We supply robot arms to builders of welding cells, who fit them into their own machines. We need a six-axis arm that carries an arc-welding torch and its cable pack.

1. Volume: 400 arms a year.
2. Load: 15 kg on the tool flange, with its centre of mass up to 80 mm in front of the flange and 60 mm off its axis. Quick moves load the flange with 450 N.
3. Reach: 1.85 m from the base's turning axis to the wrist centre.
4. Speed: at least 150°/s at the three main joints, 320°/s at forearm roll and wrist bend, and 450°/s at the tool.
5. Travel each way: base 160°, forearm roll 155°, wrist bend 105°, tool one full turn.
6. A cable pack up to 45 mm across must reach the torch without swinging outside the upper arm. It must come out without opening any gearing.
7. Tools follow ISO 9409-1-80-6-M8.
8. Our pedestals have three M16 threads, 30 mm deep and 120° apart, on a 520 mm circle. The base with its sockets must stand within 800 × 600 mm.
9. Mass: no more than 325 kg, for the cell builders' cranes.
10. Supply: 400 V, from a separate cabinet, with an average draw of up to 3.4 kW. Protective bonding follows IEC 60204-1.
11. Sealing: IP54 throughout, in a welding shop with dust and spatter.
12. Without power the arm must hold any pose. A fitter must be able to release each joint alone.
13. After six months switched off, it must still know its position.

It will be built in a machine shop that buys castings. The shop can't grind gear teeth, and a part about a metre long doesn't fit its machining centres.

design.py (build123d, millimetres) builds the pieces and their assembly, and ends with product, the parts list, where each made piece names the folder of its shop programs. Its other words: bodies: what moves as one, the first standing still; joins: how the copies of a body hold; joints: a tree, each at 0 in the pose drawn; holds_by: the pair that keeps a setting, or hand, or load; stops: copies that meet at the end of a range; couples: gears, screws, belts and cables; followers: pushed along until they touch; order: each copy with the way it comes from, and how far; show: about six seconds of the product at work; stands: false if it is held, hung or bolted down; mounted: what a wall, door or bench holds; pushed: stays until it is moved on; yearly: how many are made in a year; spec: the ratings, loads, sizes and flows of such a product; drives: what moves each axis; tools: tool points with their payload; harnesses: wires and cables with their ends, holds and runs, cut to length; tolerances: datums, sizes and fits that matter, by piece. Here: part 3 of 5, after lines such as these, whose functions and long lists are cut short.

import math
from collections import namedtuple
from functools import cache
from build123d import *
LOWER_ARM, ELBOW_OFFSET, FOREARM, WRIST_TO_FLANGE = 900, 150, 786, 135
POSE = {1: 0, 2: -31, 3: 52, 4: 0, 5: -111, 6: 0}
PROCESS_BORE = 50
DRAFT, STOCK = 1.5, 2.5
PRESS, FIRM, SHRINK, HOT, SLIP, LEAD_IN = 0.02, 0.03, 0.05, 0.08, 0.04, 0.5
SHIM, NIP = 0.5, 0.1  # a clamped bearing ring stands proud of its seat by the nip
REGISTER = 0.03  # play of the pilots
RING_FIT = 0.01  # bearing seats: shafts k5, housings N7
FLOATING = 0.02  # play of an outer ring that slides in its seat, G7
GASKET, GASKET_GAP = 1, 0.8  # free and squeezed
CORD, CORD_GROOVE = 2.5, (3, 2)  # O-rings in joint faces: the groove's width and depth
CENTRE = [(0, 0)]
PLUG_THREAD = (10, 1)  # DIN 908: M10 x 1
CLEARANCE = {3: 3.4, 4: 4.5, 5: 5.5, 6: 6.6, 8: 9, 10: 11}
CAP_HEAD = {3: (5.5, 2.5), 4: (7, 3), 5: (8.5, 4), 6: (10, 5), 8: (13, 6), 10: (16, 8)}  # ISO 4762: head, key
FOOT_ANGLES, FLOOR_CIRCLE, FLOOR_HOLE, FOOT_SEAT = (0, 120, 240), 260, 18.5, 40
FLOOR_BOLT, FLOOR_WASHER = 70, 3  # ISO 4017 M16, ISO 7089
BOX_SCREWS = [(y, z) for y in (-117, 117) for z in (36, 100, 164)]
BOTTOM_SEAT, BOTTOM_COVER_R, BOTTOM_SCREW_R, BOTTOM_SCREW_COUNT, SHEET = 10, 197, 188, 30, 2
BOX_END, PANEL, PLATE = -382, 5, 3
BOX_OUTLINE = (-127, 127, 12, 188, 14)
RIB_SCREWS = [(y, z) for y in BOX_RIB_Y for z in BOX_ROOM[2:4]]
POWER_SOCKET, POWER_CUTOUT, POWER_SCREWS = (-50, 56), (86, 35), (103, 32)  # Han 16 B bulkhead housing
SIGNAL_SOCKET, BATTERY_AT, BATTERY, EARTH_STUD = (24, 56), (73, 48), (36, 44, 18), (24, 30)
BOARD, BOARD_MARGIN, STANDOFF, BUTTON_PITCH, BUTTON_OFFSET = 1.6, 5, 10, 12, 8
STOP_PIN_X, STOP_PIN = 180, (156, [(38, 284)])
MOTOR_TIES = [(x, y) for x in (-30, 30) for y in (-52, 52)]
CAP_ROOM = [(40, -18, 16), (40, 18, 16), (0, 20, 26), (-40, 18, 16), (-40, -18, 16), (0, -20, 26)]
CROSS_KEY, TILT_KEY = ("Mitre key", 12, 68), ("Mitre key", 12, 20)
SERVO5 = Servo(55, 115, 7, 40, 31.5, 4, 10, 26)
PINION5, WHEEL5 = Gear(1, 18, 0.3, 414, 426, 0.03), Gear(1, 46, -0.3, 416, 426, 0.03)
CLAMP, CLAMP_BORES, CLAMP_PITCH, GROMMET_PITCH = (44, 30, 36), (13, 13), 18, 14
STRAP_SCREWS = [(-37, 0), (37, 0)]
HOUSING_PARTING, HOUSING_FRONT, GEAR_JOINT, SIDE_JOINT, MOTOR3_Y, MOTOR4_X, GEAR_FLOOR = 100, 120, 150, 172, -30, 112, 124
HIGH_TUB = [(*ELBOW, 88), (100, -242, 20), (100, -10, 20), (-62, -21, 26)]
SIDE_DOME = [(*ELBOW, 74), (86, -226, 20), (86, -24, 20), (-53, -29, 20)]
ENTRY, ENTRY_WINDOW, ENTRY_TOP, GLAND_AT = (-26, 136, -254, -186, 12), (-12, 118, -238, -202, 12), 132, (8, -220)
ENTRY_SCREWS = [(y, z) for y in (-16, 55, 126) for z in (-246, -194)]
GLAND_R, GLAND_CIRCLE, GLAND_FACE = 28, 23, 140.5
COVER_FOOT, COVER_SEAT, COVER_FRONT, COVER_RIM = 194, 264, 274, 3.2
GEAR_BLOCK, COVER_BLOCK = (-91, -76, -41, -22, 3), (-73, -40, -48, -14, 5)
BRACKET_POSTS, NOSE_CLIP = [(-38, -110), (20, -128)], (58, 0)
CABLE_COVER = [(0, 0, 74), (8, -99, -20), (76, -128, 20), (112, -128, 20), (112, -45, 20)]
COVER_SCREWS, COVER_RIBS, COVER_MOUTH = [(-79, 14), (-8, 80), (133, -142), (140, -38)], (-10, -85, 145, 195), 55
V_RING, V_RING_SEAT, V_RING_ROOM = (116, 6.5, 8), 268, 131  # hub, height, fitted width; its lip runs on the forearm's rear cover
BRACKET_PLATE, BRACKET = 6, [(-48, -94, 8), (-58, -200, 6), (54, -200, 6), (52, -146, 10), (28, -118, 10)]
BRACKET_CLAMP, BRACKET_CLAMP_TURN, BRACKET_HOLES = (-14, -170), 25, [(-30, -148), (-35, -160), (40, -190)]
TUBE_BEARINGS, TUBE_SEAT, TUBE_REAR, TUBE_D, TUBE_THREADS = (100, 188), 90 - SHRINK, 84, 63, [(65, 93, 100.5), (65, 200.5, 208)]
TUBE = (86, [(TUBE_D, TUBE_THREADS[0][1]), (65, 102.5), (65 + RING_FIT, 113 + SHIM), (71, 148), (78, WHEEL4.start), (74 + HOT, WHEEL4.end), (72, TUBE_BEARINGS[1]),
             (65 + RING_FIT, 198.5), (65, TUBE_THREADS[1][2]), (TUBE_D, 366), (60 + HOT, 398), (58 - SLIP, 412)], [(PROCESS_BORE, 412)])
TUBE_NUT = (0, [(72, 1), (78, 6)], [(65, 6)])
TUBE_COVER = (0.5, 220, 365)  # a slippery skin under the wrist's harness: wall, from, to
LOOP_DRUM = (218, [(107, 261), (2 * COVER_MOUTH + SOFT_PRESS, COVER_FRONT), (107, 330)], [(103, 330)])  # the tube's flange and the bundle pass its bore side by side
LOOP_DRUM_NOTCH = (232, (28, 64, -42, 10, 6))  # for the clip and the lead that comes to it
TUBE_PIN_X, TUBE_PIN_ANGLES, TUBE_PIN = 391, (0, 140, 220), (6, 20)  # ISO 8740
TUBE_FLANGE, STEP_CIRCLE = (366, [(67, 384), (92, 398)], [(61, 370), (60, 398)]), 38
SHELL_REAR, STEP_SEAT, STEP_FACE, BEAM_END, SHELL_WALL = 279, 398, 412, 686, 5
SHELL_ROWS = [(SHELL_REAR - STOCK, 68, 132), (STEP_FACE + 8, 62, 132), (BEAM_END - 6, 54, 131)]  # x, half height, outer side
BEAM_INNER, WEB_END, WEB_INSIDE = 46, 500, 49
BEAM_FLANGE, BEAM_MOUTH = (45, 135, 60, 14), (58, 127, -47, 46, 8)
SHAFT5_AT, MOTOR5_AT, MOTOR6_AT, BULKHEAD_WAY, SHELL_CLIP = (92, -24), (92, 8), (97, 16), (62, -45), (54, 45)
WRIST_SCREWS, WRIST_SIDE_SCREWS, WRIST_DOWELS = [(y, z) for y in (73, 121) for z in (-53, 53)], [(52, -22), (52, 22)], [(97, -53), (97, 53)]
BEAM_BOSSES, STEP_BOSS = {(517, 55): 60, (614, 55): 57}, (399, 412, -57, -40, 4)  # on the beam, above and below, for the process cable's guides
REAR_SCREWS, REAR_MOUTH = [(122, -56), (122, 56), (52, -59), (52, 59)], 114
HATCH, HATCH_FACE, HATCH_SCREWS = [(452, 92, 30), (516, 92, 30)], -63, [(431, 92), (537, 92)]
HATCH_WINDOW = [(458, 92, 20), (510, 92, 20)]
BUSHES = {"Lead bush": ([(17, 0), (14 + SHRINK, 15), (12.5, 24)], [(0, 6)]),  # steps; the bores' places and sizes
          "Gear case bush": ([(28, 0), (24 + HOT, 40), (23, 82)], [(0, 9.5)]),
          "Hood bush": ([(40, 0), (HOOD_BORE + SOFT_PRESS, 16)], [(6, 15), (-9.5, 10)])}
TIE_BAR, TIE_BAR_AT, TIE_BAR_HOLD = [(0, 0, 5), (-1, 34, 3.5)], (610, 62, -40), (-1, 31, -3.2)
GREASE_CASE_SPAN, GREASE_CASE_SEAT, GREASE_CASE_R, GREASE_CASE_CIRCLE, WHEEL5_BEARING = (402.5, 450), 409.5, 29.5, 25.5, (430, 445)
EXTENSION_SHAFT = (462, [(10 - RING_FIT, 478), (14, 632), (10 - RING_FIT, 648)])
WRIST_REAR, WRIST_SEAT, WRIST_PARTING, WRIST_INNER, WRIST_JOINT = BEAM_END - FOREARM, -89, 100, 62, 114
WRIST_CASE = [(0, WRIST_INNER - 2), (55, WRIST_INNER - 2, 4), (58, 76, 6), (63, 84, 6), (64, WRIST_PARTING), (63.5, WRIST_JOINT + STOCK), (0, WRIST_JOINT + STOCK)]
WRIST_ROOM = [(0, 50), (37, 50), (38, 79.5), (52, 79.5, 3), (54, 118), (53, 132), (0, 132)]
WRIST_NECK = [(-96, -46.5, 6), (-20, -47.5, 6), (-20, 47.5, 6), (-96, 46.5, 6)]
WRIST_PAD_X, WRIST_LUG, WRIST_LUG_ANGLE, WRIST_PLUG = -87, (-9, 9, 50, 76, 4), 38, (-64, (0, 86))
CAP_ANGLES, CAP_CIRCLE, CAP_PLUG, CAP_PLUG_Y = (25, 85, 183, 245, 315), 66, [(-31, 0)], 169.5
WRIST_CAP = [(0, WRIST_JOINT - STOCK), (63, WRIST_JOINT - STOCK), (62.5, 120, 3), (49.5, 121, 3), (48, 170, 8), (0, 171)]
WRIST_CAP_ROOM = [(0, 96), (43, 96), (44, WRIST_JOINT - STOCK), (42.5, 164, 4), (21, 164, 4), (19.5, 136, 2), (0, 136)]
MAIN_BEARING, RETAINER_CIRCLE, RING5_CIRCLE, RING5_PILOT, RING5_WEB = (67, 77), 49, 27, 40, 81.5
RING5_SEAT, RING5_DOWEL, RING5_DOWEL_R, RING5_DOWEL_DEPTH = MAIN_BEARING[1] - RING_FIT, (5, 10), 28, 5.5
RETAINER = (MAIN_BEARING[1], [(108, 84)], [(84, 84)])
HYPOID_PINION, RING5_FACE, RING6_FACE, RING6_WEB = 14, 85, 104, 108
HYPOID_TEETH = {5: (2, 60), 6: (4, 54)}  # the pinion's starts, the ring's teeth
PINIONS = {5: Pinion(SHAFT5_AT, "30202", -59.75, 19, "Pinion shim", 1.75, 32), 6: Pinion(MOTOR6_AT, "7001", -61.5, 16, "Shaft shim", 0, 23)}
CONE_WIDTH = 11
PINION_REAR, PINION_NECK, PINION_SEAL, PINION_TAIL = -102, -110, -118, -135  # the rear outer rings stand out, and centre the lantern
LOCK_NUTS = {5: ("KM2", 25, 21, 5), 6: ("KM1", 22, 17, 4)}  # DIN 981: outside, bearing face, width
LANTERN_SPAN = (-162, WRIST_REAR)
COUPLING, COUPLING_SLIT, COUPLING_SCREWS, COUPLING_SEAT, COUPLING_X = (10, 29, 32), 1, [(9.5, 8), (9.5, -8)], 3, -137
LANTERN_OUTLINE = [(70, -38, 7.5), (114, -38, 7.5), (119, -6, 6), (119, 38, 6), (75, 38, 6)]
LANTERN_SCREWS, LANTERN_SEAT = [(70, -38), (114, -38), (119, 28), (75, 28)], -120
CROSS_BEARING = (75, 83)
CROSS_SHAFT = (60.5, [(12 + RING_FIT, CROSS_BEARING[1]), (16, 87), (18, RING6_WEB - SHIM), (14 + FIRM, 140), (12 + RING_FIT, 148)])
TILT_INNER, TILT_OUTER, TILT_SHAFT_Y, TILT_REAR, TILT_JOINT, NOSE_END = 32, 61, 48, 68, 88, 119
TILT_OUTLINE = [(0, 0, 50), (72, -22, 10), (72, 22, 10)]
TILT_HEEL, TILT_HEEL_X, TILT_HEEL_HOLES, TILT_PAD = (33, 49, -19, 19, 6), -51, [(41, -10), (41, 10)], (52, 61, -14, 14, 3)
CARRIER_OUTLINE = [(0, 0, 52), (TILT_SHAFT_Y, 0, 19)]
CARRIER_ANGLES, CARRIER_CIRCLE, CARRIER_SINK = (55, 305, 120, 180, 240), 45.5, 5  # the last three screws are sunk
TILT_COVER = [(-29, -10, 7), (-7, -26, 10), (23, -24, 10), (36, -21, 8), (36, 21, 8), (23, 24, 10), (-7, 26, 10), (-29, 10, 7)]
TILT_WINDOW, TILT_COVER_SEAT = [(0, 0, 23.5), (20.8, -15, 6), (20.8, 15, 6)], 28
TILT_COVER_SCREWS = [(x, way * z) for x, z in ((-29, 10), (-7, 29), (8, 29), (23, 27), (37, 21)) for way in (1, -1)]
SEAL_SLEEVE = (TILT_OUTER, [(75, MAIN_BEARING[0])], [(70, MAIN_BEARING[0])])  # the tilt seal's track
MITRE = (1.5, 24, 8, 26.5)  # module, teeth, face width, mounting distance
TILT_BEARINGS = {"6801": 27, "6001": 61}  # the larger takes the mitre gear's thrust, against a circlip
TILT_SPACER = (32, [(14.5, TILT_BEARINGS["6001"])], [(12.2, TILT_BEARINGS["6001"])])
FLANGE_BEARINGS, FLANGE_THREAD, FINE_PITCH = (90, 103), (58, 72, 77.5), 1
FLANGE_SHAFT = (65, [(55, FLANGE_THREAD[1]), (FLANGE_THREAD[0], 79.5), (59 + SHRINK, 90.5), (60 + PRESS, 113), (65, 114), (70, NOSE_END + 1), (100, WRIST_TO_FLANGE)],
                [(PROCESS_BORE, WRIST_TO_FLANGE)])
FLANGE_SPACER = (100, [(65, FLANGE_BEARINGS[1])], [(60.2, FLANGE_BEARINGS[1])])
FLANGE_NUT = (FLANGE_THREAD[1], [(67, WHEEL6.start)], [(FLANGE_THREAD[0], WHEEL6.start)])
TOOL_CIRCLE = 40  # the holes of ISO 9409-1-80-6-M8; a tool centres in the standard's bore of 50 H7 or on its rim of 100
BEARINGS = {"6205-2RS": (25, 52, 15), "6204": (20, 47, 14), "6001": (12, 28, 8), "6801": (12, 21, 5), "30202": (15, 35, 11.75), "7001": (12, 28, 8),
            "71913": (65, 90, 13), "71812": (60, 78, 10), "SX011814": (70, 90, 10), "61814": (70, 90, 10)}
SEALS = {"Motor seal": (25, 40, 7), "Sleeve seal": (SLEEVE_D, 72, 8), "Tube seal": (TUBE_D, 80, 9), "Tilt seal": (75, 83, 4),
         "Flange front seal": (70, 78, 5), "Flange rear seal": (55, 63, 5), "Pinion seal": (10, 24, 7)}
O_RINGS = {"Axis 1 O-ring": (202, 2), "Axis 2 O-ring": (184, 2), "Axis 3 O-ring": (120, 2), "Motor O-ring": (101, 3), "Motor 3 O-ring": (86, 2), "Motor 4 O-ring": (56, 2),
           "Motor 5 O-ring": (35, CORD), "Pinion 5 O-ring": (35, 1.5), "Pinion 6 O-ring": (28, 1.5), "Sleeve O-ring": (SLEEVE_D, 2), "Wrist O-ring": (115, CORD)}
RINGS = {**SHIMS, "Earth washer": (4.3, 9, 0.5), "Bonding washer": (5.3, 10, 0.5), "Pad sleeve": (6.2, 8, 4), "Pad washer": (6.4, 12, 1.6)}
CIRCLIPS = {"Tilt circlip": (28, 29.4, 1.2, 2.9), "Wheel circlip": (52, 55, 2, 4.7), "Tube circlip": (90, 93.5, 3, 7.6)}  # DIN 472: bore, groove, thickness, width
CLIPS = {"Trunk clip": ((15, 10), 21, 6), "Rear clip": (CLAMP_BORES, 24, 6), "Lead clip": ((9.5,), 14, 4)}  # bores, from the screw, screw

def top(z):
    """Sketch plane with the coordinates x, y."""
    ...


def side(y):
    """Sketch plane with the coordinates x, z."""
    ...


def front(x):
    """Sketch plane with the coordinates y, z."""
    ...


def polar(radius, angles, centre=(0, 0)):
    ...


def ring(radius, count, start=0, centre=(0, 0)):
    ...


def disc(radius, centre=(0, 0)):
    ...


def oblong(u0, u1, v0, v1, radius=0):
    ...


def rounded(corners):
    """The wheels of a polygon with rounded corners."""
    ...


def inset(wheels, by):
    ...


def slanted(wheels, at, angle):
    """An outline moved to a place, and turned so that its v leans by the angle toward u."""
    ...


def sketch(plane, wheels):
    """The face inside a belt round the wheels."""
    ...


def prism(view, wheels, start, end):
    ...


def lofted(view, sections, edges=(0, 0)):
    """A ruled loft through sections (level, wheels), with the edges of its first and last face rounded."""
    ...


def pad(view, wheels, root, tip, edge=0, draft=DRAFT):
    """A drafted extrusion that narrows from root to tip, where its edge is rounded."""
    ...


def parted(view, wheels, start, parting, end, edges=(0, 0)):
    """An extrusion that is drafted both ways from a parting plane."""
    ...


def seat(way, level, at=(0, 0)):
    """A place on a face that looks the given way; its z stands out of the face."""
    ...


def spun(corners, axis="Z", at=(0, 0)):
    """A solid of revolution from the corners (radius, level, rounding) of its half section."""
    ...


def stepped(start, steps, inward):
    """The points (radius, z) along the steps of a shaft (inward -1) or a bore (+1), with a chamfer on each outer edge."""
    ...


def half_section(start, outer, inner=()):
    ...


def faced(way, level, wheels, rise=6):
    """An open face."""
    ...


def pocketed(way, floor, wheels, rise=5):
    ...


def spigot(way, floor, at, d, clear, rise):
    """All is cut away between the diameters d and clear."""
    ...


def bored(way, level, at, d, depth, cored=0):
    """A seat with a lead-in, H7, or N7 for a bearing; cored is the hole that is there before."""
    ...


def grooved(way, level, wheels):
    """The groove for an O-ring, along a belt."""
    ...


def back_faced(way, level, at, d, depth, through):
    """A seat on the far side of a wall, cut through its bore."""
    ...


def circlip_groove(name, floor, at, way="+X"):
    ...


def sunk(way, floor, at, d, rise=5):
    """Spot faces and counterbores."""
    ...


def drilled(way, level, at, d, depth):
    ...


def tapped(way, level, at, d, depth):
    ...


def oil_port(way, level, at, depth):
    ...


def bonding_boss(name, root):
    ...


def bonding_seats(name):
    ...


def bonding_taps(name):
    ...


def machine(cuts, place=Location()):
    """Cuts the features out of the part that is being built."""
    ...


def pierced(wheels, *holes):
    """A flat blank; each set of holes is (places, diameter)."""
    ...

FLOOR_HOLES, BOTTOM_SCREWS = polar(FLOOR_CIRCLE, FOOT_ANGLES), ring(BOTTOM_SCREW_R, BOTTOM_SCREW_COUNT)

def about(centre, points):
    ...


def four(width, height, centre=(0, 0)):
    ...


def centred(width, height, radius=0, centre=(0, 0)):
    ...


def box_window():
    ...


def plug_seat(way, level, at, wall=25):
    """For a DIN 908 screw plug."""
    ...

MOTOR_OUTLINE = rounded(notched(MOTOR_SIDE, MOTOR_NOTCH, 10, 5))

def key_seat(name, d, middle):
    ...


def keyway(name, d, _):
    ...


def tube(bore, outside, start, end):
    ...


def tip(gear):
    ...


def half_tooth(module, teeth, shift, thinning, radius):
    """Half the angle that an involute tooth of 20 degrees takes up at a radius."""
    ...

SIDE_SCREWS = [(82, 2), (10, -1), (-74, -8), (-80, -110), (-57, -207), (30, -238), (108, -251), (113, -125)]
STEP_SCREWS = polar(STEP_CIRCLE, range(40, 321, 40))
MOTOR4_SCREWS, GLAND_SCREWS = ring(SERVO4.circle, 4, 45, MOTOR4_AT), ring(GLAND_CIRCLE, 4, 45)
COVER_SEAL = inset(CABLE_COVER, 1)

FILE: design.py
CABLE_COVER_CUTS = [
    faced("-X", COVER_FOOT, oblong(-95, 155, -160, 95)),
    grooved("-X", COVER_FOOT, COVER_SEAL),
    drilled("-X", COVER_FOOT, COVER_SCREWS, 6, COVER_SEAT - COVER_FOOT + 1),
    faced("+X", COVER_FRONT, oblong(-95, 150, -160, 95)),
    bored("+X", COVER_FRONT, CENTRE, 2 * COVER_MOUTH, 13, 104),
    spigot("+X", V_RING_SEAT, CENTRE, V_RING[0], V_RING_ROOM, COVER_FRONT - V_RING_SEAT),
    sunk("+X", COVER_SEAT, COVER_SCREWS, 10, COVER_FRONT - COVER_SEAT),
]


@cache
def cable_cover_outside():
    root = COVER_FOOT - STOCK
    with BuildPart() as cover:
        add(pad(front, CABLE_COVER, root, COVER_FRONT + 1.6, 5, draft=3))
        add(pad(front, inset(CABLE_COVER, -COVER_RIM), root, COVER_FOOT + 6, 2, draft=3))
        add(pad(front, oblong(*COVER_BLOCK), root, COVER_SEAT, 2))
        add([pad(front, [(*at, 9), (*polar(12, [way], at)[0], 11)], root, COVER_SEAT + 2, 2) for at, way in zip(COVER_SCREWS, COVER_RIBS)])
    return cover.part


def cable_cover_room():
    root, collar = COVER_FOOT - STOCK, pad(front, disc(70), COVER_FRONT, V_RING_SEAT - 5, draft=10)
    return pad(front, inset(CABLE_COVER, 5), root, COVER_FRONT - 3.5, 4, draft=3) - collar + pad(front, disc(COVER_MOUTH - 2), V_RING_SEAT - 8, COVER_FRONT + 5, draft=3)


def make_cable_cover():
    with BuildPart() as cover:
        add(cable_cover_outside())
        add(cable_cover_room(), mode=Mode.SUBTRACT)
        machine(CABLE_COVER_CUTS)
    return cover.part


SIDE_COVER_CUTS = [
    faced("-Y", SIDE_JOINT, inset(HIGH_TUB, -5)),
    drilled("-Y", SIDE_JOINT, SIDE_SCREWS, CLEARANCE[5], 9),
    sunk("+Y", SIDE_JOINT + 6, SIDE_SCREWS, 10),
]


@cache
def side_cover_outside():
    root = SIDE_JOINT - STOCK
    with BuildPart() as cover:
        add(pad(side, HIGH_TUB, root, SIDE_JOINT + 8, 2, draft=3))
        add(pad(side, SIDE_DOME, SIDE_JOINT + 4, SIDE_JOINT + 20, 9, draft=12))
    return cover.part


def side_cover_room():
    root = SIDE_JOINT - STOCK
    return pad(side, inset(SIDE_DOME, 4), root, SIDE_JOINT + 15, 5, draft=12)


def make_side_cover():
    with BuildPart() as cover:
        add(side_cover_outside())
        add(side_cover_room(), mode=Mode.SUBTRACT)
        machine(SIDE_COVER_CUTS)
    return cover.part


ENTRY_COVER_CUTS = [
    faced("-X", HOUSING_FRONT + 2, inset(oblong(*ENTRY), -4)),
    drilled("-X", HOUSING_FRONT + 2, ENTRY_SCREWS, CLEARANCE[5], 9),
    bored("-X", HOUSING_FRONT + 2, [GLAND_AT], 30, 16),
    faced("+X", GLAND_FACE, disc(GLAND_R + 4, GLAND_AT)),
    pocketed("+X", GLAND_FACE - 3.5, disc(18.5, GLAND_AT), 3.5),
    tapped("+X", GLAND_FACE, about(GLAND_AT, GLAND_SCREWS), 4, 9),
    sunk("+X", ENTRY_TOP - 3, ENTRY_SCREWS, 10),
]


@cache
def entry_cover_outside():
    root = HOUSING_FRONT + 2 - STOCK
    with BuildPart() as cover:
        add(pad(front, oblong(*ENTRY), root, ENTRY_TOP, 3, draft=4))
        add(pad(front, disc(GLAND_R + 1.5, GLAND_AT), ENTRY_TOP - 2, GLAND_FACE + 2, draft=5))
        add(pad(front, oblong(40, 116, -238, -202, 10), ENTRY_TOP - 2, ENTRY_TOP + 4, 3, draft=8))
    return cover.part


def entry_cover_room():
    root = HOUSING_FRONT + 2 - STOCK
    return pad(front, oblong(44, 112, -234, -206, 8), root, ENTRY_TOP - 2, 3, draft=8)


def make_entry_cover():
    with BuildPart() as cover:
        add(entry_cover_outside())
        add(entry_cover_room(), mode=Mode.SUBTRACT)
        machine(ENTRY_COVER_CUTS)
    return cover.part


def make_grommet():
    with BuildPart() as grommet:
        revolve(half_section(-2, [(33, 0), (30, 15), (36, 19)]), Axis.Z)
        machine([drilled("+Z", 19, [at], d, 22) for at, d in zip(ring(GROMMET_PITCH / 2, 2), CLAMP_BORES)])
    return grommet.part


GLAND_PLATE = (disc(GLAND_R), [(GLAND_SCREWS, CLEARANCE[4]), (CENTRE, 31)])


def make_gland_plate():
    with BuildPart() as plate:
        extrude(pierced(GLAND_PLATE[0], *GLAND_PLATE[1]), SHEET)
    return plate.part


BRACKET_TAPS = polar(STRAP_SCREWS[1][0], (BRACKET_CLAMP_TURN, BRACKET_CLAMP_TURN + 180), BRACKET_CLAMP)

def make_cable_bracket():
    with BuildPart() as bracket:
        extrude(pierced(rounded(BRACKET), (BRACKET_POSTS, 7), (BRACKET_TAPS, 6), (BRACKET_HOLES, 6.5)), BRACKET_PLATE)
    return bracket.part


TUBE_PIN_HOLE = drilled("+X", 46, [(0, TUBE_PIN_X)], TUBE_PIN[0], 23)


def make_axis_4_tube():
    with BuildPart() as shaft:
        revolve(half_section(*TUBE), Axis.Z)
        for angle in TUBE_PIN_ANGLES:
            machine([TUBE_PIN_HOLE], Rot(Z=angle))
    return shaft.part


TUBE_NUT_CUTS = [pocketed("+Z", 3.5, disc(3, at), 2.5) for at in ring(39, 4)]  # for the spanner


def make_tube_nut():
    with BuildPart() as nut:
        revolve(half_section(*TUBE_NUT), Axis.Z)
        machine(TUBE_NUT_CUTS)
    return nut.part


def make_tube_cover():
    wall, start, end = TUBE_COVER
    with BuildPart() as cover:
        add(tube(TUBE_D - SHRINK, TUBE_D + 2 * wall, start, end))
    return cover.part


LOOP_DRUM_CUTS = [pocketed("-Z", LOOP_DRUM_NOTCH[0], oblong(*LOOP_DRUM_NOTCH[1]), LOOP_DRUM_NOTCH[0] - LOOP_DRUM[0])]


def make_loop_drum():
    with BuildPart() as drum:
        revolve(half_section(*LOOP_DRUM), Axis.Z)
        machine(LOOP_DRUM_CUTS)
    return drum.part


TUBE_FLANGE_CUTS = [tapped("+Z", STEP_SEAT, STEP_SCREWS, 8, 17)]


def make_tube_flange():
    with BuildPart() as flange:
        revolve(half_section(*TUBE_FLANGE), Axis.Z)
        machine(TUBE_FLANGE_CUTS)
        for angle in TUBE_PIN_ANGLES:
            machine([TUBE_PIN_HOLE], Rot(Z=angle))
    return flange.part


# ---- Forearm


def crested(y0, y1, half, radius):
    """A section whose sides are drafted from z = 0."""
    lean = half * math.tan(math.radians(DRAFT))
    return rounded([(y0, 0), (y0 + lean, -half, radius), (y1 - lean, -half, radius), (y1, 0), (y1 - lean, half, radius), (y0 + lean, half, radius)])


def shell_section(half, outer, wall=0):
    corner = 16 - wall
    return [(0, 0, half - wall), (outer - 16, 16 - half, corner), (outer + 1.2 - wall, 0, 0), (outer - 16, half - 16, corner)]


def step_notch():
    """The room beside the beam, where the process cable runs free; the beam's edges are chamfered to it."""
    def plan(lean, chamfer):
        return rounded([(STEP_FACE + 6 - lean, -100), (760, -100), (760, BEAM_INNER + chamfer), (WEB_END, BEAM_INNER + chamfer, 60), (STEP_FACE + 6 - lean, chamfer - 14, 24)])

    return lofted(top, [(-72, plan(8, 22)), (-44, plan(1.2, 1.2)), (0, plan(0, 0)), (44, plan(1.2, 1.2)), (72, plan(8, 22))])


def step_recess():
    """The hollow between the two webs, down to the face that the ring of screws bears on."""
    wheels = [(0, 0, WEB_INSIDE + 2), (BEAM_INNER - 8.5, 10 - WEB_INSIDE, 10), (BEAM_INNER - 8.5, WEB_INSIDE - 10, 10)]
    return lofted(front, [(STEP_FACE, wheels), (WEB_END + 30, inset(wheels, 3))], (3, 0))


GREASE_CASE_SCREWS = ring(GREASE_CASE_CIRCLE, 3, 90, MOTOR5_AT)
FOREARM_CUTS = [
    faced("-X", SHELL_REAR, oblong(-75, 140, -75, 75)),
    pocketed("-X", STEP_SEAT, disc(47)),
    pocketed("-X", STEP_SEAT, centred(62, 62, 10, MOTOR5_AT)),
    bored("-X", STEP_SEAT, CENTRE, 58, 15, 52),
    bored("-X", STEP_SEAT, [MOTOR5_AT], SERVO5.pilot, 15, 34),
    back_faced("-X", GREASE_CASE_SEAT, [MOTOR5_AT], 2 * GREASE_CASE_R + 3, 4, SERVO5.pilot),
    drilled("-X", STEP_SEAT, STEP_SCREWS, CLEARANCE[8], 15),
    drilled("-X", STEP_SEAT - STOCK, [BULKHEAD_WAY], 14, 18),
    tapped("-X", SHELL_REAR, REAR_SCREWS, 4, 10),
    bonding_seats("Forearm"),
    faced("+X", BEAM_END, oblong(35, 145, -70, 70)),
    tapped("+X", BEAM_END, WRIST_SCREWS + WRIST_SIDE_SCREWS, 6, 16),
    bored("+X", BEAM_END, WRIST_DOWELS, 6, 8),
    pocketed("-Z", HATCH_FACE, inset(HATCH, -3)),
    tapped("-Z", HATCH_FACE, HATCH_SCREWS, 4, 12),
]
BULKHEAD_HOLES = [tapped("-X", STEP_SEAT, ring(SERVO5.circle, 4, 45, MOTOR5_AT), 4, 16), tapped("-X", STEP_SEAT - 22, [SHELL_CLIP], 4, 10),
                  bonding_taps("Forearm"), tapped("+X", TIE_BAR_AT[0], [TIE_BAR_AT[1:]], 4, 10)]
BEAM_HOLES = [tapped(way, sign * z, [at], 4, 6) for at, z in BEAM_BOSSES.items() for way, sign in (("+Z", 1), ("-Z", -1))]


@cache
def forearm_outside():
    with BuildPart() as shell:
        add(lofted(front, [(x, shell_section(half, outer)) for x, half, outer in SHELL_ROWS]))
        add(step_notch(), mode=Mode.SUBTRACT)
        y0, y1, half, radius = BEAM_FLANGE
        add(lofted(front, [(BEAM_END - 44, crested(y0 + 6, y1 - 8, half - 10, radius + 4)), (BEAM_END - 22, crested(*BEAM_FLANGE)), (BEAM_END + STOCK, crested(*BEAM_FLANGE))]))
        add(pad(top, inset(HATCH, -1), -50, HATCH_FACE - 2))
        add([pad(top, disc(7.5, at), sign * 40, sign * z, 2, draft=3) for at, z in BEAM_BOSSES.items() for sign in (1, -1)])
        add(pad(top, oblong(*STEP_BOSS), -18, -42, 2, draft=3))
    return shell.part


@cache
def forearm_room():
    (x0, half0, outer0), (_, half1, outer1), (_, half2, outer2) = SHELL_ROWS
    with BuildPart() as room:
        add(lofted(front, [(x0 - 8, shell_section(half0, outer0, SHELL_WALL)), (STEP_SEAT - STOCK, shell_section(half1 + 1, outer1, SHELL_WALL))]))
        add([pad(front, [(y, z, 6), (y + (y > 100) * 8, z * 1.2, 7)], x0 - 9, x0 + 22, 4) for y, z in REAR_SCREWS], mode=Mode.SUBTRACT)
        add(pad(front, disc(7, SHELL_CLIP), STEP_SEAT, STEP_SEAT - 22), mode=Mode.SUBTRACT)
        add(bonding_boss("Forearm", STEP_SEAT), mode=Mode.SUBTRACT)
        inner = BEAM_INNER + SHELL_WALL + 1.5
        add(lofted(front, [(STEP_FACE, oblong(inner, outer1 - SHELL_WALL, SHELL_WALL - half1, half1 - SHELL_WALL, 16)),
                           (BEAM_END - 44, oblong(inner, outer2 - SHELL_WALL + 0.5, SHELL_WALL - half2, half2 - SHELL_WALL, 12)),
                           (BEAM_END - 24, oblong(*BEAM_MOUTH)), (BEAM_END + 10, oblong(*BEAM_MOUTH))]))
        x, y, z = TIE_BAR_AT
        add(prism(front, [(y, z, 5.5), (y - 8, z - 8, 8)], x - 16, x), mode=Mode.SUBTRACT)
        add([prism(front, disc(r, at), STEP_SEAT - 10, STEP_FACE + 10) for r, at in ((26, (0, 0)), (17, MOTOR5_AT))])
        add(pad(top, HATCH_WINDOW, -40, HATCH_FACE - 20))
        add(step_recess())
    return room.part


def make_forearm():
    with BuildPart() as shell:
        add(forearm_outside())
        add(forearm_room(), mode=Mode.SUBTRACT)
        machine(FOREARM_CUTS + BULKHEAD_HOLES + BEAM_HOLES)
        add([seat("-X", STEP_FACE, at) * countersink(4, STEP_FACE - STEP_SEAT) for at in GREASE_CASE_SCREWS], mode=Mode.SUBTRACT)
    return shell.part


def countersink(d, level):
    """The hole for an ISO 10642 screw whose head lies flush at level."""
    r, head = CLEARANCE[d] / 2, 1.12 * d + 0.1
    return spun([(0, -1), (r, -1), (r, level - head + r), (head, level), (0, level)])


def make_forearm_rear_cover():
    with BuildPart() as cover:
        extrude(pierced(shell_section(*SHELL_ROWS[0][1:]), (CENTRE, REAR_MOUTH)), PLATE)
        add([Pos(at) * countersink(4, PLATE) for at in REAR_SCREWS], mode=Mode.SUBTRACT)
    return cover.part


HATCH_CUTS = [faced("+Z", HATCH_FACE, inset(HATCH, -3)), drilled("+Z", HATCH_FACE, HATCH_SCREWS, CLEARANCE[4], 8), sunk("-Z", HATCH_FACE - 6, HATCH_SCREWS, 8, 14)]


def hatch_outside():
    return pad(top, HATCH, HATCH_FACE + 2, HATCH_FACE - 19, 8, draft=5)


def hatch_room():
    return pad(top, [(460, 92, 21), (508, 92, 21)], HATCH_FACE + 2, HATCH_FACE - 14, 4, draft=5)


def make_hatch():
    with BuildPart() as hatch:
        add(hatch_outside())
        add(hatch_room(), mode=Mode.SUBTRACT)
        machine(HATCH_CUTS)
    return hatch.part


def make_tie_bar():
    with BuildPart() as bar:
        extrude(pierced(TIE_BAR, (CENTRE, CLEARANCE[4])), SHEET)
    return bar.part


def make_bush(name):
    steps, bores = BUSHES[name]
    with BuildPart() as bush:
        revolve(half_section(-2, steps), Axis.Z)
        add([Pos(0, at) * tube(0, d, -3, steps[-1][1]) for at, d in bores], mode=Mode.SUBTRACT)
    return bush.part


GREASE_CASE = [(*SHAFT5_AT, GREASE_CASE_R), (*MOTOR5_AT, GREASE_CASE_R)]
GREASE_CASE_CUTS = [
    bored("+X", GREASE_CASE_SPAN[1], [SHAFT5_AT], 52 - RING_FIT, GREASE_CASE_SPAN[1] - WHEEL5_BEARING[0]),
    pocketed("+X", WHEEL5.start - 0.5, disc(tip(WHEEL5) / 2 + 0.5, SHAFT5_AT), 15),
    circlip_groove("Wheel circlip", WHEEL5_BEARING[1], SHAFT5_AT),
    spigot("-X", STEP_FACE + 1.5, [MOTOR5_AT], 2 * GREASE_CASE_R + 0.4, 148, STEP_FACE + 1.5 - GREASE_CASE_SPAN[0]),
    spigot("-X", GREASE_CASE_SEAT, [MOTOR5_AT], SERVO5.pilot - REGISTER, 82, GREASE_CASE_SEAT - GREASE_CASE_SPAN[0]),
    sunk("-X", PINION5.end + 1, [MOTOR5_AT], 24, PINION5.end + 1 - GREASE_CASE_SPAN[0]),
    tapped("-X", GREASE_CASE_SEAT, GREASE_CASE_SCREWS, 4, 10),
]


def make_axis_5_gear_case():
    with BuildPart() as case:
        add(prism(front, GREASE_CASE, *GREASE_CASE_SPAN))
        machine(GREASE_CASE_CUTS)
    return case.part


def make_extension_shaft():
    with BuildPart() as shaft:
        revolve(half_section(*EXTENSION_SHAFT), Axis.Z)
    return shaft.part


# ---- Wrist

CAP_SCREWS, RETAINER_SCREWS, RING5_SCREWS = polar(CAP_CIRCLE, CAP_ANGLES), ring(RETAINER_CIRCLE, 12, 15), ring(RING5_CIRCLE, 12, 15)
RING5_DOWELS = ring(RING5_DOWEL_R, 2, 90)
MOTOR6_SCREWS = ring(SERVO5.circle, 4, 45, MOTOR6_AT)


def pinion_bore(pinion):
    """The way for the pinion's head, the O-ring's recess, the bearings' seat, and room for the front one's cage."""
    at, outside, head, mouth = pinion.at, BEARINGS[pinion.bearing][1], pinion.shoulder + 3, WRIST_REAR + 1.2
    return [drilled("-X", WRIST_REAR, [at], head, 60), pocketed("-X", mouth, disc(outside / 2 + 2, at), 1.2),
            bored("-X", mouth, [at], outside - RING_FIT, pinion.floor - mouth, head), sunk("-X", pinion.floor + pinion.proud + 1.5, [at], pinion.cage, pinion.proud + 2)]


def cone_faces(pinion):
    """Where the lock nut and the pinion's shoulder bear on the inner rings."""
    return PINION_REAR - pinion.proud, pinion.floor - SHIM + pinion.proud


def pinion_thread(pinion):
    return BEARINGS[pinion.bearing][0], PINION_NECK, cone_faces(pinion)[0] + 1.5


WRIST_HOUSING_CUTS = [
    pocketed("+Y", WRIST_JOINT, disc(77), 22),
    bored("+Y", WRIST_JOINT, CENTRE, 110, 28, 104),
    pocketed("+Y", MAIN_BEARING[1] - NIP, disc(54.5), 10),
    bored("+Y", MAIN_BEARING[1] - NIP, CENTRE, 90 - RING_FIT, 10 - NIP, 74),
    bored("+Y", MAIN_BEARING[0], CENTRE, 83, 8, 74),
    grooved("+Y", WRIST_JOINT, disc(59)),
    tapped("+Y", WRIST_JOINT, CAP_SCREWS, 5, 12),
    pocketed("-Y", WRIST_INNER, disc(60)),
    faced("-X", WRIST_REAR, oblong(35, 145, -70, 70)),
    *[cut for pinion in PINIONS.values() for cut in pinion_bore(pinion)],
    drilled("-X", WRIST_REAR, WRIST_SCREWS, CLEARANCE[6], 13),
    drilled("-X", WRIST_REAR, WRIST_SIDE_SCREWS, CLEARANCE[6], 17),
    bored("-X", WRIST_REAR, WRIST_DOWELS, 6, 13),
    tapped("-X", WRIST_REAR, LANTERN_SCREWS, 4, 12),
    *plug_seat("-Z", *WRIST_PLUG, 14),
]
RETAINER_HOLES = tapped("+Y", MAIN_BEARING[1] - NIP, RETAINER_SCREWS, 4, 10.5)


@cache
def wrist_housing_outside():
    y0, y1, half, radius = BEAM_FLANGE
    with BuildPart() as housing:
        add(spun(WRIST_CASE, "Y"))
        add(parted(side, rounded(WRIST_NECK), 68, WRIST_PARTING, WRIST_JOINT + 2, (4, 0)))
        add(lofted(front, [(WRIST_REAR - STOCK, oblong(y0, y1, -half, half, radius)), (WRIST_SEAT, oblong(y0, y1, -half, half, radius))], (0, 1.5)))
        add(lofted(front, [(WRIST_SEAT - 1, oblong(y0 + 10, y1 - 3, -43, 43, 12)), (-62, oblong(72, 110, -38, 38, 12))]))
        add([parted(side, disc(8.5, at), 88, WRIST_PARTING, WRIST_JOINT + STOCK, (4, 0)) for at in CAP_SCREWS])
        add(lofted(front, [(x, [(*at, 6.8) for at in WRIST_SIDE_SCREWS]) for x in (WRIST_SEAT - 2, WRIST_PAD_X)], (0, 1)))
        add(parted(side, slanted(oblong(*WRIST_LUG), (0, 0), WRIST_LUG_ANGLE), 70, WRIST_PARTING, WRIST_JOINT - 2, (2, 2)))
        add(parted(side, oblong(-11, 11, WRIST_PLUG[0] - 2, -50, 3), WRIST_PLUG[1][1] - 11, WRIST_PARTING, WRIST_PARTING + 4, (2, 2)))
    return housing.part


def wrist_housing_room():
    return spun(WRIST_ROOM, "Y")


def make_wrist_housing():
    with BuildPart() as housing:
        add(wrist_housing_outside())
        add(wrist_housing_room(), mode=Mode.SUBTRACT)
        machine(WRIST_HOUSING_CUTS + [RETAINER_HOLES])
    return housing.part


WRIST_CAP_CUTS = [
    spigot("-Y", WRIST_JOINT, CENTRE, 110 - REGISTER, 156, 3),
    bored("-Y", 136, CENTRE, 28 + FLOATING, 12.5),
    drilled("-Y", WRIST_JOINT, CAP_SCREWS, CLEARANCE[5], 9),
    sunk("+Y", WRIST_JOINT + 6, CAP_SCREWS, 10),
    sunk("+Y", CAP_PLUG_Y, CAP_PLUG, 16),
    oil_port("+Y", CAP_PLUG_Y, CAP_PLUG, 9),
]


@cache
def wrist_cap_outside():
    with BuildPart() as cap:
        add(spun(WRIST_CAP, "Y"))
        add([pad(side, disc(8, at), WRIST_JOINT - STOCK, WRIST_JOINT + 8, 1.5, draft=3) for at in CAP_SCREWS])
    return cap.part


def wrist_cap_room():
    return spun(WRIST_CAP_ROOM, "Y")


def make_wrist_cap():
    with BuildPart() as cap:
        add(wrist_cap_outside())
        add(wrist_cap_room(), mode=Mode.SUBTRACT)
        machine(WRIST_CAP_CUTS)
    return cap.part


RETAINER_CUTS = [drilled("+Z", RETAINER[1][0][1], RETAINER_SCREWS, CLEARANCE[4], 8)]


def make_bearing_retainer():
    with BuildPart() as retainer:
        revolve(half_section(*RETAINER), Axis.Z)
        machine(RETAINER_CUTS)
    return retainer.part


LANTERN_FLOOR = PINION_REAR - SHIM
MOTOR_LANTERN_CUTS = [
    drilled("+X", WRIST_REAR, [SHAFT5_AT, MOTOR6_AT], 21.5, 63),
    *[bored("+X", WRIST_REAR, [pinion.at], BEARINGS[pinion.bearing][1], WRIST_REAR - LANTERN_FLOOR, 21.5) for pinion in PINIONS.values()],
    pocketed("+X", PINION_NECK, disc(PINIONS[5].cage / 2, SHAFT5_AT), 8),
    bored("+X", PINION_NECK, [SHAFT5_AT], 24, PINION_NECK - PINION_SEAL, 21.5),
    bored("+X", LANTERN_FLOOR, [MOTOR6_AT], 24, LANTERN_FLOOR - PINION_SEAL, 21.5),
    drilled("+X", WRIST_REAR, LANTERN_SCREWS, CLEARANCE[4], 21),
    *[pocketed("-X", LANTERN_SEAT, disc(COUPLING[1] / 2 + 1.5, pinion.at), LANTERN_SEAT - LANTERN_SPAN[0]) for pinion in PINIONS.values()],
    bored("-X", LANTERN_SPAN[0], [MOTOR6_AT], SERVO5.pilot, 3, COUPLING[1] + 3),
    sunk("-X", LANTERN_SEAT, LANTERN_SCREWS, 8, LANTERN_SEAT - LANTERN_SPAN[0]),
    tapped("-X", LANTERN_SPAN[0], MOTOR6_SCREWS, 4, 11),
]
LANTERN_KEY_HOLES = [drilled(way, y + 34 * hand, [(COUPLING_X + x, z + off * hand) for off, x in COUPLING_SCREWS], 8, 27)  # to the couplings' screws
                     for way, hand, (y, z) in (("+Y", 1, SHAFT5_AT), ("-Y", -1, MOTOR6_AT))]


def make_motor_lantern():
    with BuildPart() as lantern:
        add(prism(front, LANTERN_OUTLINE, *LANTERN_SPAN))
        machine(MOTOR_LANTERN_CUTS + LANTERN_KEY_HOLES)
    return lantern.part


def make_cross_shaft():
    with BuildPart() as shaft:
        revolve(half_section(*CROSS_SHAFT), Axis.Z)
        machine([key_seat(*CROSS_KEY)])
    return shaft.part


def pinion_spacer(pinion):
    """It lies between the outer rings."""
    _, outside, width = BEARINGS[pinion.bearing]
    rear, face = cone_faces(pinion)
    return rear + width, [(outside - 0.2, face - width)], [(outside - 6, face - width)]


def make_pinion_spacer(pinion):
    with BuildPart() as spacer:
        revolve(half_section(*pinion_spacer(pinion)), Axis.Z)
    return spacer.part


def make_tilt_spacer():
    with BuildPart() as spacer:
        revolve(half_section(*TILT_SPACER), Axis.Z)
    return spacer.part


COUPLING_TAPS = tapped("+X", -COUPLING_SLIT / 2, COUPLING_SCREWS, 4, 12)


def make_coupling():
    (bore, outside, long), half = COUPLING, COUPLING_SLIT / 2
    with BuildPart() as coupling:
        revolve(half_section(-long / 2, [(outside, long / 2)], [(bore, long / 2)]), Axis.Z)
        add([prism(front, oblong(0, outside, -long, long), -half, half), prism(top, oblong(0, outside, -outside, outside), -half, half)], mode=Mode.SUBTRACT)
        machine([COUPLING_TAPS, sunk("+X", 0, COUPLING_SCREWS, CLEARANCE[4], COUPLING_SEAT), sunk("+X", COUPLING_SEAT, COUPLING_SCREWS, 7.5, outside / 2)])
    return coupling.part


def make_hypoid_pinion(n):
    pinion, starts, r = PINIONS[n], HYPOID_TEETH[n][0], HYPOID_PINION / 2 - 0.1
    (d, _, thread_end), face, lead = pinion_thread(pinion), cone_faces(pinion)[1], 3 * starts
    shank = stepped(PINION_TAIL, [(10, PINION_NECK), (d, thread_end), (d + RING_FIT, face), (pinion.shoulder, face + 4)], -1)
    with BuildPart() as shaft:
        add(spun([(0, PINION_TAIL), *shank, (r, -50), (r, -26), (r - 1.5, -19), (0, -19)]))
        turn = Solid.sweep(sketch(Plane.XZ, rounded([(r - 1.3, -0.3), (r + 0.3, -0.9), (r + 0.3, 0.9), (r - 1.3, 0.3)])), Edge.make_helix(lead, lead, r), is_frenet=True)
        for place in [Pos(0, 0, z) * Rot(Z=360 * k / starts) for k in range(starts) for z in range(-39, -19, lead)]:
            add(place * turn, mode=Mode.SUBTRACT)
    return shaft.part


def make_lock_nut(n):
    (_, outside, face, width), bore = LOCK_NUTS[n], BEARINGS[PINIONS[n].bearing][0]
    with BuildPart() as nut:
        add(spun([(bore / 2, 0), (face / 2, 0), (outside / 2, 1.2), (outside / 2, width), (bore / 2, width)]))
        with PolarLocations(outside / 2, 4):
            Box(4, width - 1, 2 * width, mode=Mode.SUBTRACT)
    return nut.part


def hypoid_flutes(radius, face, count):
    return [Rot(Z=360 * k / count) * Pos(radius - 5, 0, face) * Rot(Z=35) * prism(top, centred(18, 1.2), -1.5, 1.5) for k in range(count)]


def make_hypoid_ring5():
    with BuildPart() as gear:
        revolve(half_section(MAIN_BEARING[1] + SHIM, [(82, RING5_FACE)], [(RING5_PILOT, RING5_WEB), (62, RING5_FACE)]), Axis.Z)
        add(hypoid_flutes(41, RING5_FACE, HYPOID_TEETH[5][1]), mode=Mode.SUBTRACT)
        machine([drilled("+Z", RING5_WEB, RING5_SCREWS, CLEARANCE[4], 5), drilled("+Z", RING5_WEB, RING5_DOWELS, RING5_DOWEL[0] + PRESS, 5)])
    return gear.part


RING5_SHIM = (disc(38), [(RING5_SCREWS, CLEARANCE[4]), (RING5_DOWELS, CLEARANCE[5]), (CENTRE, RING5_PILOT + 0.5)])


def make_axis_5_ring_shim():
    with BuildPart() as shim:
        extrude(pierced(RING5_SHIM[0], *RING5_SHIM[1]), SHIM)
    return shim.part


def make_hypoid_ring6():
    with BuildPart() as gear:
        revolve(half_section(RING6_FACE, [(68, 113), (26, 124)], [(48, RING6_WEB), (14, 124)]), Axis.Z)
        add(hypoid_flutes(34, RING6_FACE, HYPOID_TEETH[6][1]), mode=Mode.SUBTRACT)
    return gear.part


def make_mitre_gear():
    """The apex is the origin."""
    module, teeth, width, back = MITRE
    pitch, lean = module * teeth / 2, math.sqrt(0.5)
    cone = pitch / lean
    toe = 1 - width / cone

    def point(height, hand, share):
        angle = hand * half_tooth(module, teeth / lean, 0, 0.02, cone + height)
        up = (cone + height) * math.cos(angle) - cone
        return Vector(pitch + up * lean, (cone + height) * math.sin(angle), pitch - up * lean) * share

    heights = [module * h for h in (-1.5, -0.8, -0.4, 0, 0.5, 1)]
    flanks = [(h, -1) for h in heights] + [(h, 1) for h in heights[::-1]]
    tooth = Solid.make_loft([Wire.make_polygon([point(h, hand, share) for h, hand in flanks]) for share in (toe, 1)], ruled=True)
    r, z, bore = pitch - 1.25 * module * lean, pitch + 1.25 * module * lean, (TILT_KEY[1] - RING_FIT) / 2
    with BuildPart() as gear:
        add(spun([(bore, z * toe - 0.3), (r * toe - 0.3, z * toe - 0.3), (r + 0.2, z + 0.3), (r - 1, z + 2), (11, z + 2), (11, back), (bore, back)]))
        add([Rot(Z=360 * k / teeth) * tooth for k in range(teeth)])
        add(prism(top, keyway(*TILT_KEY), 0, back), mode=Mode.SUBTRACT)
    return gear.part


# ---- Tilting member and tool flange

TILT_SHAFT_AT, CARRIER_SCREWS = (TILT_SHAFT_Y, 0), polar(CARRIER_CIRCLE, CARRIER_ANGLES)
CARRIER_DOWELS = polar(CARRIER_CIRCLE, (88, 272))
TILT_ARM_CUTS = [
    faced("+Y", CROSS_BEARING[1], disc(30)),
    spigot("+Y", RING5_SEAT, CENTRE, RING5_PILOT - REGISTER, 84, 7),
    spigot("+Y", TILT_OUTER, CENTRE, 70 + PRESS, 116, 16),
    bored("+Y", CROSS_BEARING[1], CENTRE, 28 - RING_FIT, 8),
    pocketed("+Y", 69, disc(12), 6),
    tapped("+Y", RING5_SEAT, RING5_SCREWS, 4, 9),
    bored("+Y", RING5_SEAT, RING5_DOWELS, RING5_DOWEL[0], RING5_DOWEL_DEPTH),
    faced("+X", TILT_JOINT, inset(CARRIER_OUTLINE, -12)),
    pocketed("+X", 75, disc(40), 13),
    pocketed("+X", 75, disc(15, TILT_SHAFT_AT), 13),
    pocketed("+X", 71.5, disc(34.5), 3.5),
    bored("+X", 71.5, CENTRE, 63, 9, 54),
    drilled("+X", 75, [TILT_SHAFT_AT], 20.5, 52),
    bored("+X", 75, [TILT_SHAFT_AT], 28 - RING_FIT, 75 - TILT_BEARINGS["6001"], 20.5),
    bored("+X", TILT_BEARINGS["6001"], [TILT_SHAFT_AT], 21 - RING_FIT, 36, 20.5),
    circlip_groove("Tilt circlip", TILT_BEARINGS["6001"] + 8, TILT_SHAFT_AT),
    drilled("+X", TILT_JOINT, CARRIER_SCREWS, CLEARANCE[5], 22),
    bored("+X", TILT_JOINT, CARRIER_DOWELS, 6, 21),
    pocketed("-Y", TILT_INNER, inset(TILT_COVER, -1.5)),
    pocketed("-Y", 62, TILT_WINDOW, 62 - TILT_INNER),
    pocketed("-Y", 70.5, TILT_WINDOW[:1], 8.5),
    tapped("-Y", TILT_INNER, TILT_COVER_SCREWS, 4, 9),
    tapped("-X", TILT_HEEL_X, TILT_HEEL_HOLES, 5, 10),  # for the calibration tool
    sunk("-X", TILT_REAR + CARRIER_SINK, CARRIER_SCREWS[2:], 9.5, CARRIER_SINK),
]


@cache
def tilt_arm_outside():
    with BuildPart() as arm:
        add(lofted(side, [(TILT_INNER - 1.5, TILT_OUTLINE), (TILT_OUTER + 2, TILT_OUTLINE)], (7, 2)))
        add(spun([(0, 55), (38.5, 55), (37.5, MAIN_BEARING[1] + 2), (23, MAIN_BEARING[1] + 2), (22.5, CROSS_BEARING[1] + 2), (0, CROSS_BEARING[1] + 2)], "Y"))
        add(spun([(0, 54), (18.5, 54, 2), (18.5, 72), (0, 72)], "X", TILT_SHAFT_AT))
        add(pad(front, oblong(*TILT_HEEL), -36, TILT_HEEL_X, 1.5))
        add(pad(side, oblong(*TILT_PAD), TILT_INNER, 26, 1.5))
        add(lofted(front, [(TILT_REAR, CARRIER_OUTLINE), (TILT_JOINT + STOCK, CARRIER_OUTLINE)], (2, 0)))
        add(lofted(front, [(48, oblong(31, 50, -26, 26, 6)), (TILT_REAR + 1, oblong(27, 54, -34, 34, 6))]))
        add([spun([(0, 71), (9, 71, 3), (7, 86, 3), (0, 86)], "X", at) for at in polar(50, (150, 215))])  # zero marks
        add(spun([(0, 65), (35, 66, 1), (37, 70), (0, 70)], "X"))
    return arm.part


def tilt_arm_room():
    return prism(front, disc(28), 54, 110)


def make_tilt_arm():
    with BuildPart() as arm:
        add(tilt_arm_outside())
        add(tilt_arm_room(), mode=Mode.SUBTRACT)
        machine(TILT_ARM_CUTS)
    return arm.part


def make_seal_sleeve():
    start, [(outside, end)], [(bore, _)] = SEAL_SLEEVE
    with BuildPart() as sleeve:
        add(tube(bore, outside, start, end))
        chamfer(sleeve.edges().filter_by(GeomType.CIRCLE), 0.3)
    return sleeve.part


TILT_COVER_JOINT = TILT_INNER - GASKET_GAP
TILT_COVER_CUTS = [
    faced("+Y", TILT_COVER_JOINT, inset(TILT_COVER, -3)),
    pocketed("+Y", TILT_COVER_JOINT - 3, oblong(10, 26, -16, 16, 6), 3),  # clears the mitre gear
    drilled("+Y", TILT_COVER_JOINT, TILT_COVER_SCREWS, CLEARANCE[4], 7),
    sunk("-Y", TILT_COVER_SEAT, TILT_COVER_SCREWS, 9),
]


def tilt_cover_outside():
    return pad(side, TILT_COVER, TILT_COVER_JOINT + 2, PROCESS_BORE / 2, 2.5, draft=3)


def make_tilt_cover():
    with BuildPart() as cover:
        add(tilt_cover_outside())
        machine(TILT_COVER_CUTS)
    return cover.part


FLANGE_HOUSING_CUTS = [
    faced("-X", TILT_JOINT, inset(CARRIER_OUTLINE, -5)),
    pocketed("-X", 105, disc(36.5), 17),
    bored("-X", TILT_JOINT, CENTRE, 78 - RING_FIT, FLANGE_SPACER[0] - TILT_JOINT, 73),
    tapped("-X", TILT_JOINT, CARRIER_SCREWS, 5, 17),
    bored("-X", TILT_JOINT, CARRIER_DOWELS, 6, 9),
    faced("+X", NOSE_END, disc(58)),
    bored("+X", NOSE_END, CENTRE, 78 - RING_FIT, NOSE_END - FLANGE_BEARINGS[1], 66),
]


@cache
def flange_housing_outside():
    root = TILT_JOINT - STOCK
    with BuildPart() as housing:
        add(pad(front, disc(52.5), root, NOSE_END + 2, 3))
        add(pad(front, inset(CARRIER_OUTLINE, 0.3), root, TILT_JOINT + 9, 6, draft=3))
    return housing.part


def flange_housing_room():
    root = TILT_JOINT - STOCK
    return pad(front, disc(34.5), root, NOSE_END + 12, draft=2)


def make_flange_housing():
    with BuildPart() as housing:
        add(flange_housing_outside())
        add(flange_housing_room(), mode=Mode.SUBTRACT)
        machine(FLANGE_HOUSING_CUTS)
    return housing.part


TOOL_FLANGE_CUTS = [tapped("+Z", WRIST_TO_FLANGE, ring(TOOL_CIRCLE, 6), 8, 10), bored("+Z", WRIST_TO_FLANGE, polar(TOOL_CIRCLE, [90]), 8, 8)]  # all blind

def make_tool_flange():
    with BuildPart() as flange:
        revolve(half_section(*FLANGE_SHAFT), Axis.Z)
        machine(TOOL_FLANGE_CUTS)
    return flange.part


def make_flange_spacer():
    with BuildPart() as spacer:
        revolve(half_section(*FLANGE_SPACER), Axis.Z)
    return spacer.part


FLANGE_NUT_CUTS = [pocketed("-Z", FLANGE_NUT[0] + 2.5, disc(2.5, at), 2.5) for at in ring(33.5, 4)]  # for the spanner


def make_flange_nut():
    with BuildPart() as nut:
        revolve(half_section(*FLANGE_NUT), Axis.Z)
        machine(FLANGE_NUT_CUTS)
    return nut.part


# ---- Standard parts


@cache
def make_screw(standard, d, length):
    head, key = CAP_HEAD[d]
    shank = [(0, -length), (d / 2 - 0.1 * d, -length), (d / 2, 0.1 * d - length)]
    if standard == "ISO4762":
        crown, corners = d, [(d / 2, 0), (head / 2, 0), (head / 2, 0.9 * d), (head / 2 - 0.08 * d, d)]
    elif standard == "ISO7380":
        crown, key, corners = 0.55 * d, key - 1, [(d / 2, 0), (0.95 * d, 0), (0.95 * d, 0.08 * d), (0.86 * d, 0.22 * d), (0.4 * d, 0.55 * d)]
    else:
        crown, key, corners = 0, key - 0.5, [(d / 2, -0.62 * d), (1.12 * d, 0)]
    with BuildPart() as screw:
        add(spun(shank + corners + [(0, crown)]))
        with BuildSketch(top(crown)):
            RegularPolygon(key / 2, 6, major_radius=False)
        extrude(amount=-0.55 * d if standard == "ISO4762" else -0.4 * d, mode=Mode.SUBTRACT)
    return screw.part


def make_floor_bolt():
    with BuildPart() as bolt:
        with BuildSketch():
            RegularPolygon(12, 6, major_radius=False)
        extrude(amount=10)
        add(spun([(0, 0), (12, 0), (14, 1.5), (14, 8.5), (11.8, 10), (0, 10)]), mode=Mode.INTERSECT)
        add(tube(0, 16, -FLOOR_BOLT, 0))
    return bolt.part


def make_floor_washer():
    with BuildPart() as washer:
        add(tube(17, 30, 0, FLOOR_WASHER))
    return washer.part


def make_dowel(d, long):
    with BuildPart() as dowel:
        revolve(half_section(0, [(d, long)]), Axis.Z)
    return dowel.part


def make_standoff():
    with BuildPart() as standoff:
        add(tube(3, 4.2, 0, STANDOFF))
    return standoff.part


def make_oil_plug():
    with BuildPart() as plug:
        revolve(half_section(-8, [(PLUG_THREAD[0], 0), (14, 3)]), Axis.Z)
        with BuildSketch(top(3)):
            RegularPolygon(2.5, 6, major_radius=False)
        extrude(amount=-5, mode=Mode.SUBTRACT)
    return plug.part


def make_bearing_ring(size, inner):
    bore, outside, width = BEARINGS[size]
    race = bore + 0.32 * (outside - bore)
    with BuildPart() as bearing_ring:
        add(tube(bore, race, 0, width) if inner else tube(race + 0.06, outside, 0, width))
        play = 0.03 if inner else 0  # the balls are drawn as a band of the outer ring that runs in the raceway
        add(tube(race - 0.5 - 2 * play, race + 1, 0.4 * width - play, 0.6 * width + play), mode=Mode.SUBTRACT if inner else Mode.ADD)
    return bearing_ring.part


def make_taper_ring(pinion, inner):
    """z = 0 is the cone's back face. The rollers are drawn as one with the cone"""
    (bore, outside, width), mouth = BEARINGS[pinion.bearing], pinion.cage / 2

    def raceway(z, play=0):
        return mouth - play - (z - pinion.proud) * math.tan(math.radians(13)), z

    cone = [(bore / 2, 0), (bore / 2 + 5, 0), raceway(pinion.proud + 0.5, 0.01), raceway(CONE_WIDTH - 1, 0.01), (bore / 2 + 3, CONE_WIDTH), (bore / 2, CONE_WIDTH)]
    cup = [raceway(pinion.proud), (outside / 2, pinion.proud), (outside / 2, width), raceway(width)]
    with BuildPart() as bearing_ring:
        add(spun(cone if inner else cup))
    return bearing_ring.part


def make_seal(name):
    bore, outside, width = SEALS[name]
    r, rim = bore / 2, (outside + SHRINK) / 2
    with BuildPart() as seal:
        add(spun([(r + 0.6, 0), (rim, 0), (rim, width), (rim - 1.2, width), (rim - 1.2, 1.5), (r + 1.8, 1.5), (r + 1.8, width - 0.5), (r, width - 0.5), (r, width / 2)]))
    return seal.part


def make_o_ring(name):
    bore, cord = O_RINGS[name]
    with BuildPart() as o_ring:
        Torus((bore + cord) / 2, cord / 2)
    return o_ring.part


def make_joint_o_ring(groove):
    path = sketch(Plane.XY, inset(groove, -0.25)).outer_wire()
    with BuildPart() as o_ring:
        with BuildSketch(Plane(path @ 0, z_dir=path % 0)):
            Circle(CORD / 2)
        sweep(path=path)
    return o_ring.part


def make_v_ring():
    r, high, wide = V_RING[0] / 2, *V_RING[1:]
    free = r - 1.2  # it is stretched on to its hub
    with BuildPart() as v_ring:
        add(spun([(free, 0), (r + high, 0), (r + high, 3.5), (r + 1.5, 3.5), (r + high, wide - 0.6), (r + high - 0.8, wide + 0.2), (r, 4.5), (free, 4.5)]))
    return v_ring.part


def make_circlip(name):
    _, groove, thick, wide = CIRCLIPS[name]
    with BuildPart() as circlip:
        lugs = polar((groove - wide) / 2 - 0.1, (-20, 20))
        extrude(pierced(disc(groove / 2), ([(0.3 * wide, 0)], groove - 1.4 * wide)), thick)  # it tapers toward its ends
        add(prism(top, rounded([(0, 0), *polar(groove, (-20, 20))]), 0, thick), mode=Mode.SUBTRACT)
        add([prism(top, disc(wide / 2, at), 0, thick) for at in lugs])
        machine([drilled("+Z", thick, lugs, 0.4 * wide, thick)])
    return circlip.part


def make_ring(name):
    bore, outside, thick = RINGS[name]
    with BuildPart() as flat_ring:
        add(tube(bore, outside - 0.1, 0, thick))
    return flat_ring.part


GASKETS = {  # outline, window, screws and their holes
    "Bottom gasket": (disc(BOTTOM_COVER_R), disc(179), (BOTTOM_SCREWS, 5.5)),
    "Box gasket": (inset(oblong(*BOX_OUTLINE), 2), box_window(), (BOX_SCREWS, 6.5), (RIB_SCREWS, 4.5)),
    "Motor cap gasket": (inset(MOTOR_OUTLINE, 0.3), CAP_ROOM, (MOTOR_TIES, 5.5)),
    "Side gasket": (inset(HIGH_TUB, 0.3), inset(HIGH_TUB, 14), (SIDE_SCREWS, 5.5)),
    "Entry gasket": (inset(oblong(*ENTRY), 0.3), oblong(*ENTRY_WINDOW), (ENTRY_SCREWS, 5.5)),
    "Hatch gasket": (inset(HATCH, 0.3), HATCH_WINDOW, (HATCH_SCREWS, 4.5)),
    "Tilt gasket": (TILT_COVER, TILT_WINDOW, (TILT_COVER_SCREWS, 4.5)),
}


def make_gasket(name):
    outline, window, *holes = GASKETS[name]
    with BuildPart() as gasket:
        extrude(pierced(outline, *holes), GASKET)
        extrude(sketch(Plane.XY, window), GASKET, mode=Mode.SUBTRACT)
    return gasket.part


def clip_eye(name, hand):
    bores, offset, _ = CLIPS[name]
    return offset + hand * (len(bores) - 1) * (sum(bores) / 4 + 1), max(bores) / 2 + 2


def make_clip(name):
    bores, offset, d = CLIPS[name]
    with BuildPart() as clip:
        extrude(pierced(oblong(-1.25 * d, 1.25 * d, -1.25 * d, offset, 2), (CENTRE, CLEARANCE[d])), 2)
        eyes = [(*clip_eye(name, hand), bore / 2) for hand, bore in zip((1, -1), bores)]
        add(prism(front, inset(eyes, -1.5), -1.3 * d, 1.3 * d))
        add([prism(front, [eye], -2 * d, 2 * d) for eye in eyes], mode=Mode.SUBTRACT)
    return clip.part


def make_round_socket(thread):
    with BuildPart() as socket:
        revolve(half_section(-9, [(thread, 0), (thread + 5, 3), (thread, 18)]), Axis.Z)
        add(tube(thread - 6, thread - 3, 8, 18), mode=Mode.SUBTRACT)
        with Locations((0, 0, 15)), PolarLocations(thread / 5, 6):
            Cylinder(0.6, 6, mode=Mode.SUBTRACT)
    return socket.part


def make_socket_nut():
    with BuildPart() as nut:
        with BuildSketch():
            RegularPolygon(12, 6, major_radius=False)
            Circle(10, mode=Mode.SUBTRACT)
        extrude(amount=4)
    return nut.part


def make_power_socket():
    with BuildPart() as socket:
        extrude(pierced(centred(113, 43, 4), (four(*POWER_SCREWS), CLEARANCE[4])), 4)
        add(prism(top, centred(93, 43, 4), 0, 28))
        add(prism(top, centred(87, 37, 2), 14, 28), mode=Mode.SUBTRACT)
        add(prism(top, centred(POWER_CUTOUT[0] - 7, POWER_CUTOUT[1] - 1, 2), -10, 24))
    return socket.part


def make_battery():
    with BuildPart() as battery:
        extrude(pierced(centred(BATTERY[0] + 22, 14, 3), (ring(BATTERY[0] / 2 + 6, 2), CLEARANCE[4])), 3)
        add(lofted(top, [(z, centred(*BATTERY[:2], 5)) for z in (0, BATTERY[2])], (0, 4)))
    return battery.part



PEDESTAL_FACE = FLOOR_BOLT - FLOOR_WASHER - FOOT_SEAT  # the bolts reach this far into the pedestal; the robot's heights count from its face
ON_BASE = Pos(0, 0, PEDESTAL_FACE)
ON_FRAME = ON_BASE * Rot(Z=POSE[1])
ON_STOP_PIN = ON_FRAME * Pos(STOP_PIN_X, 0, 0)
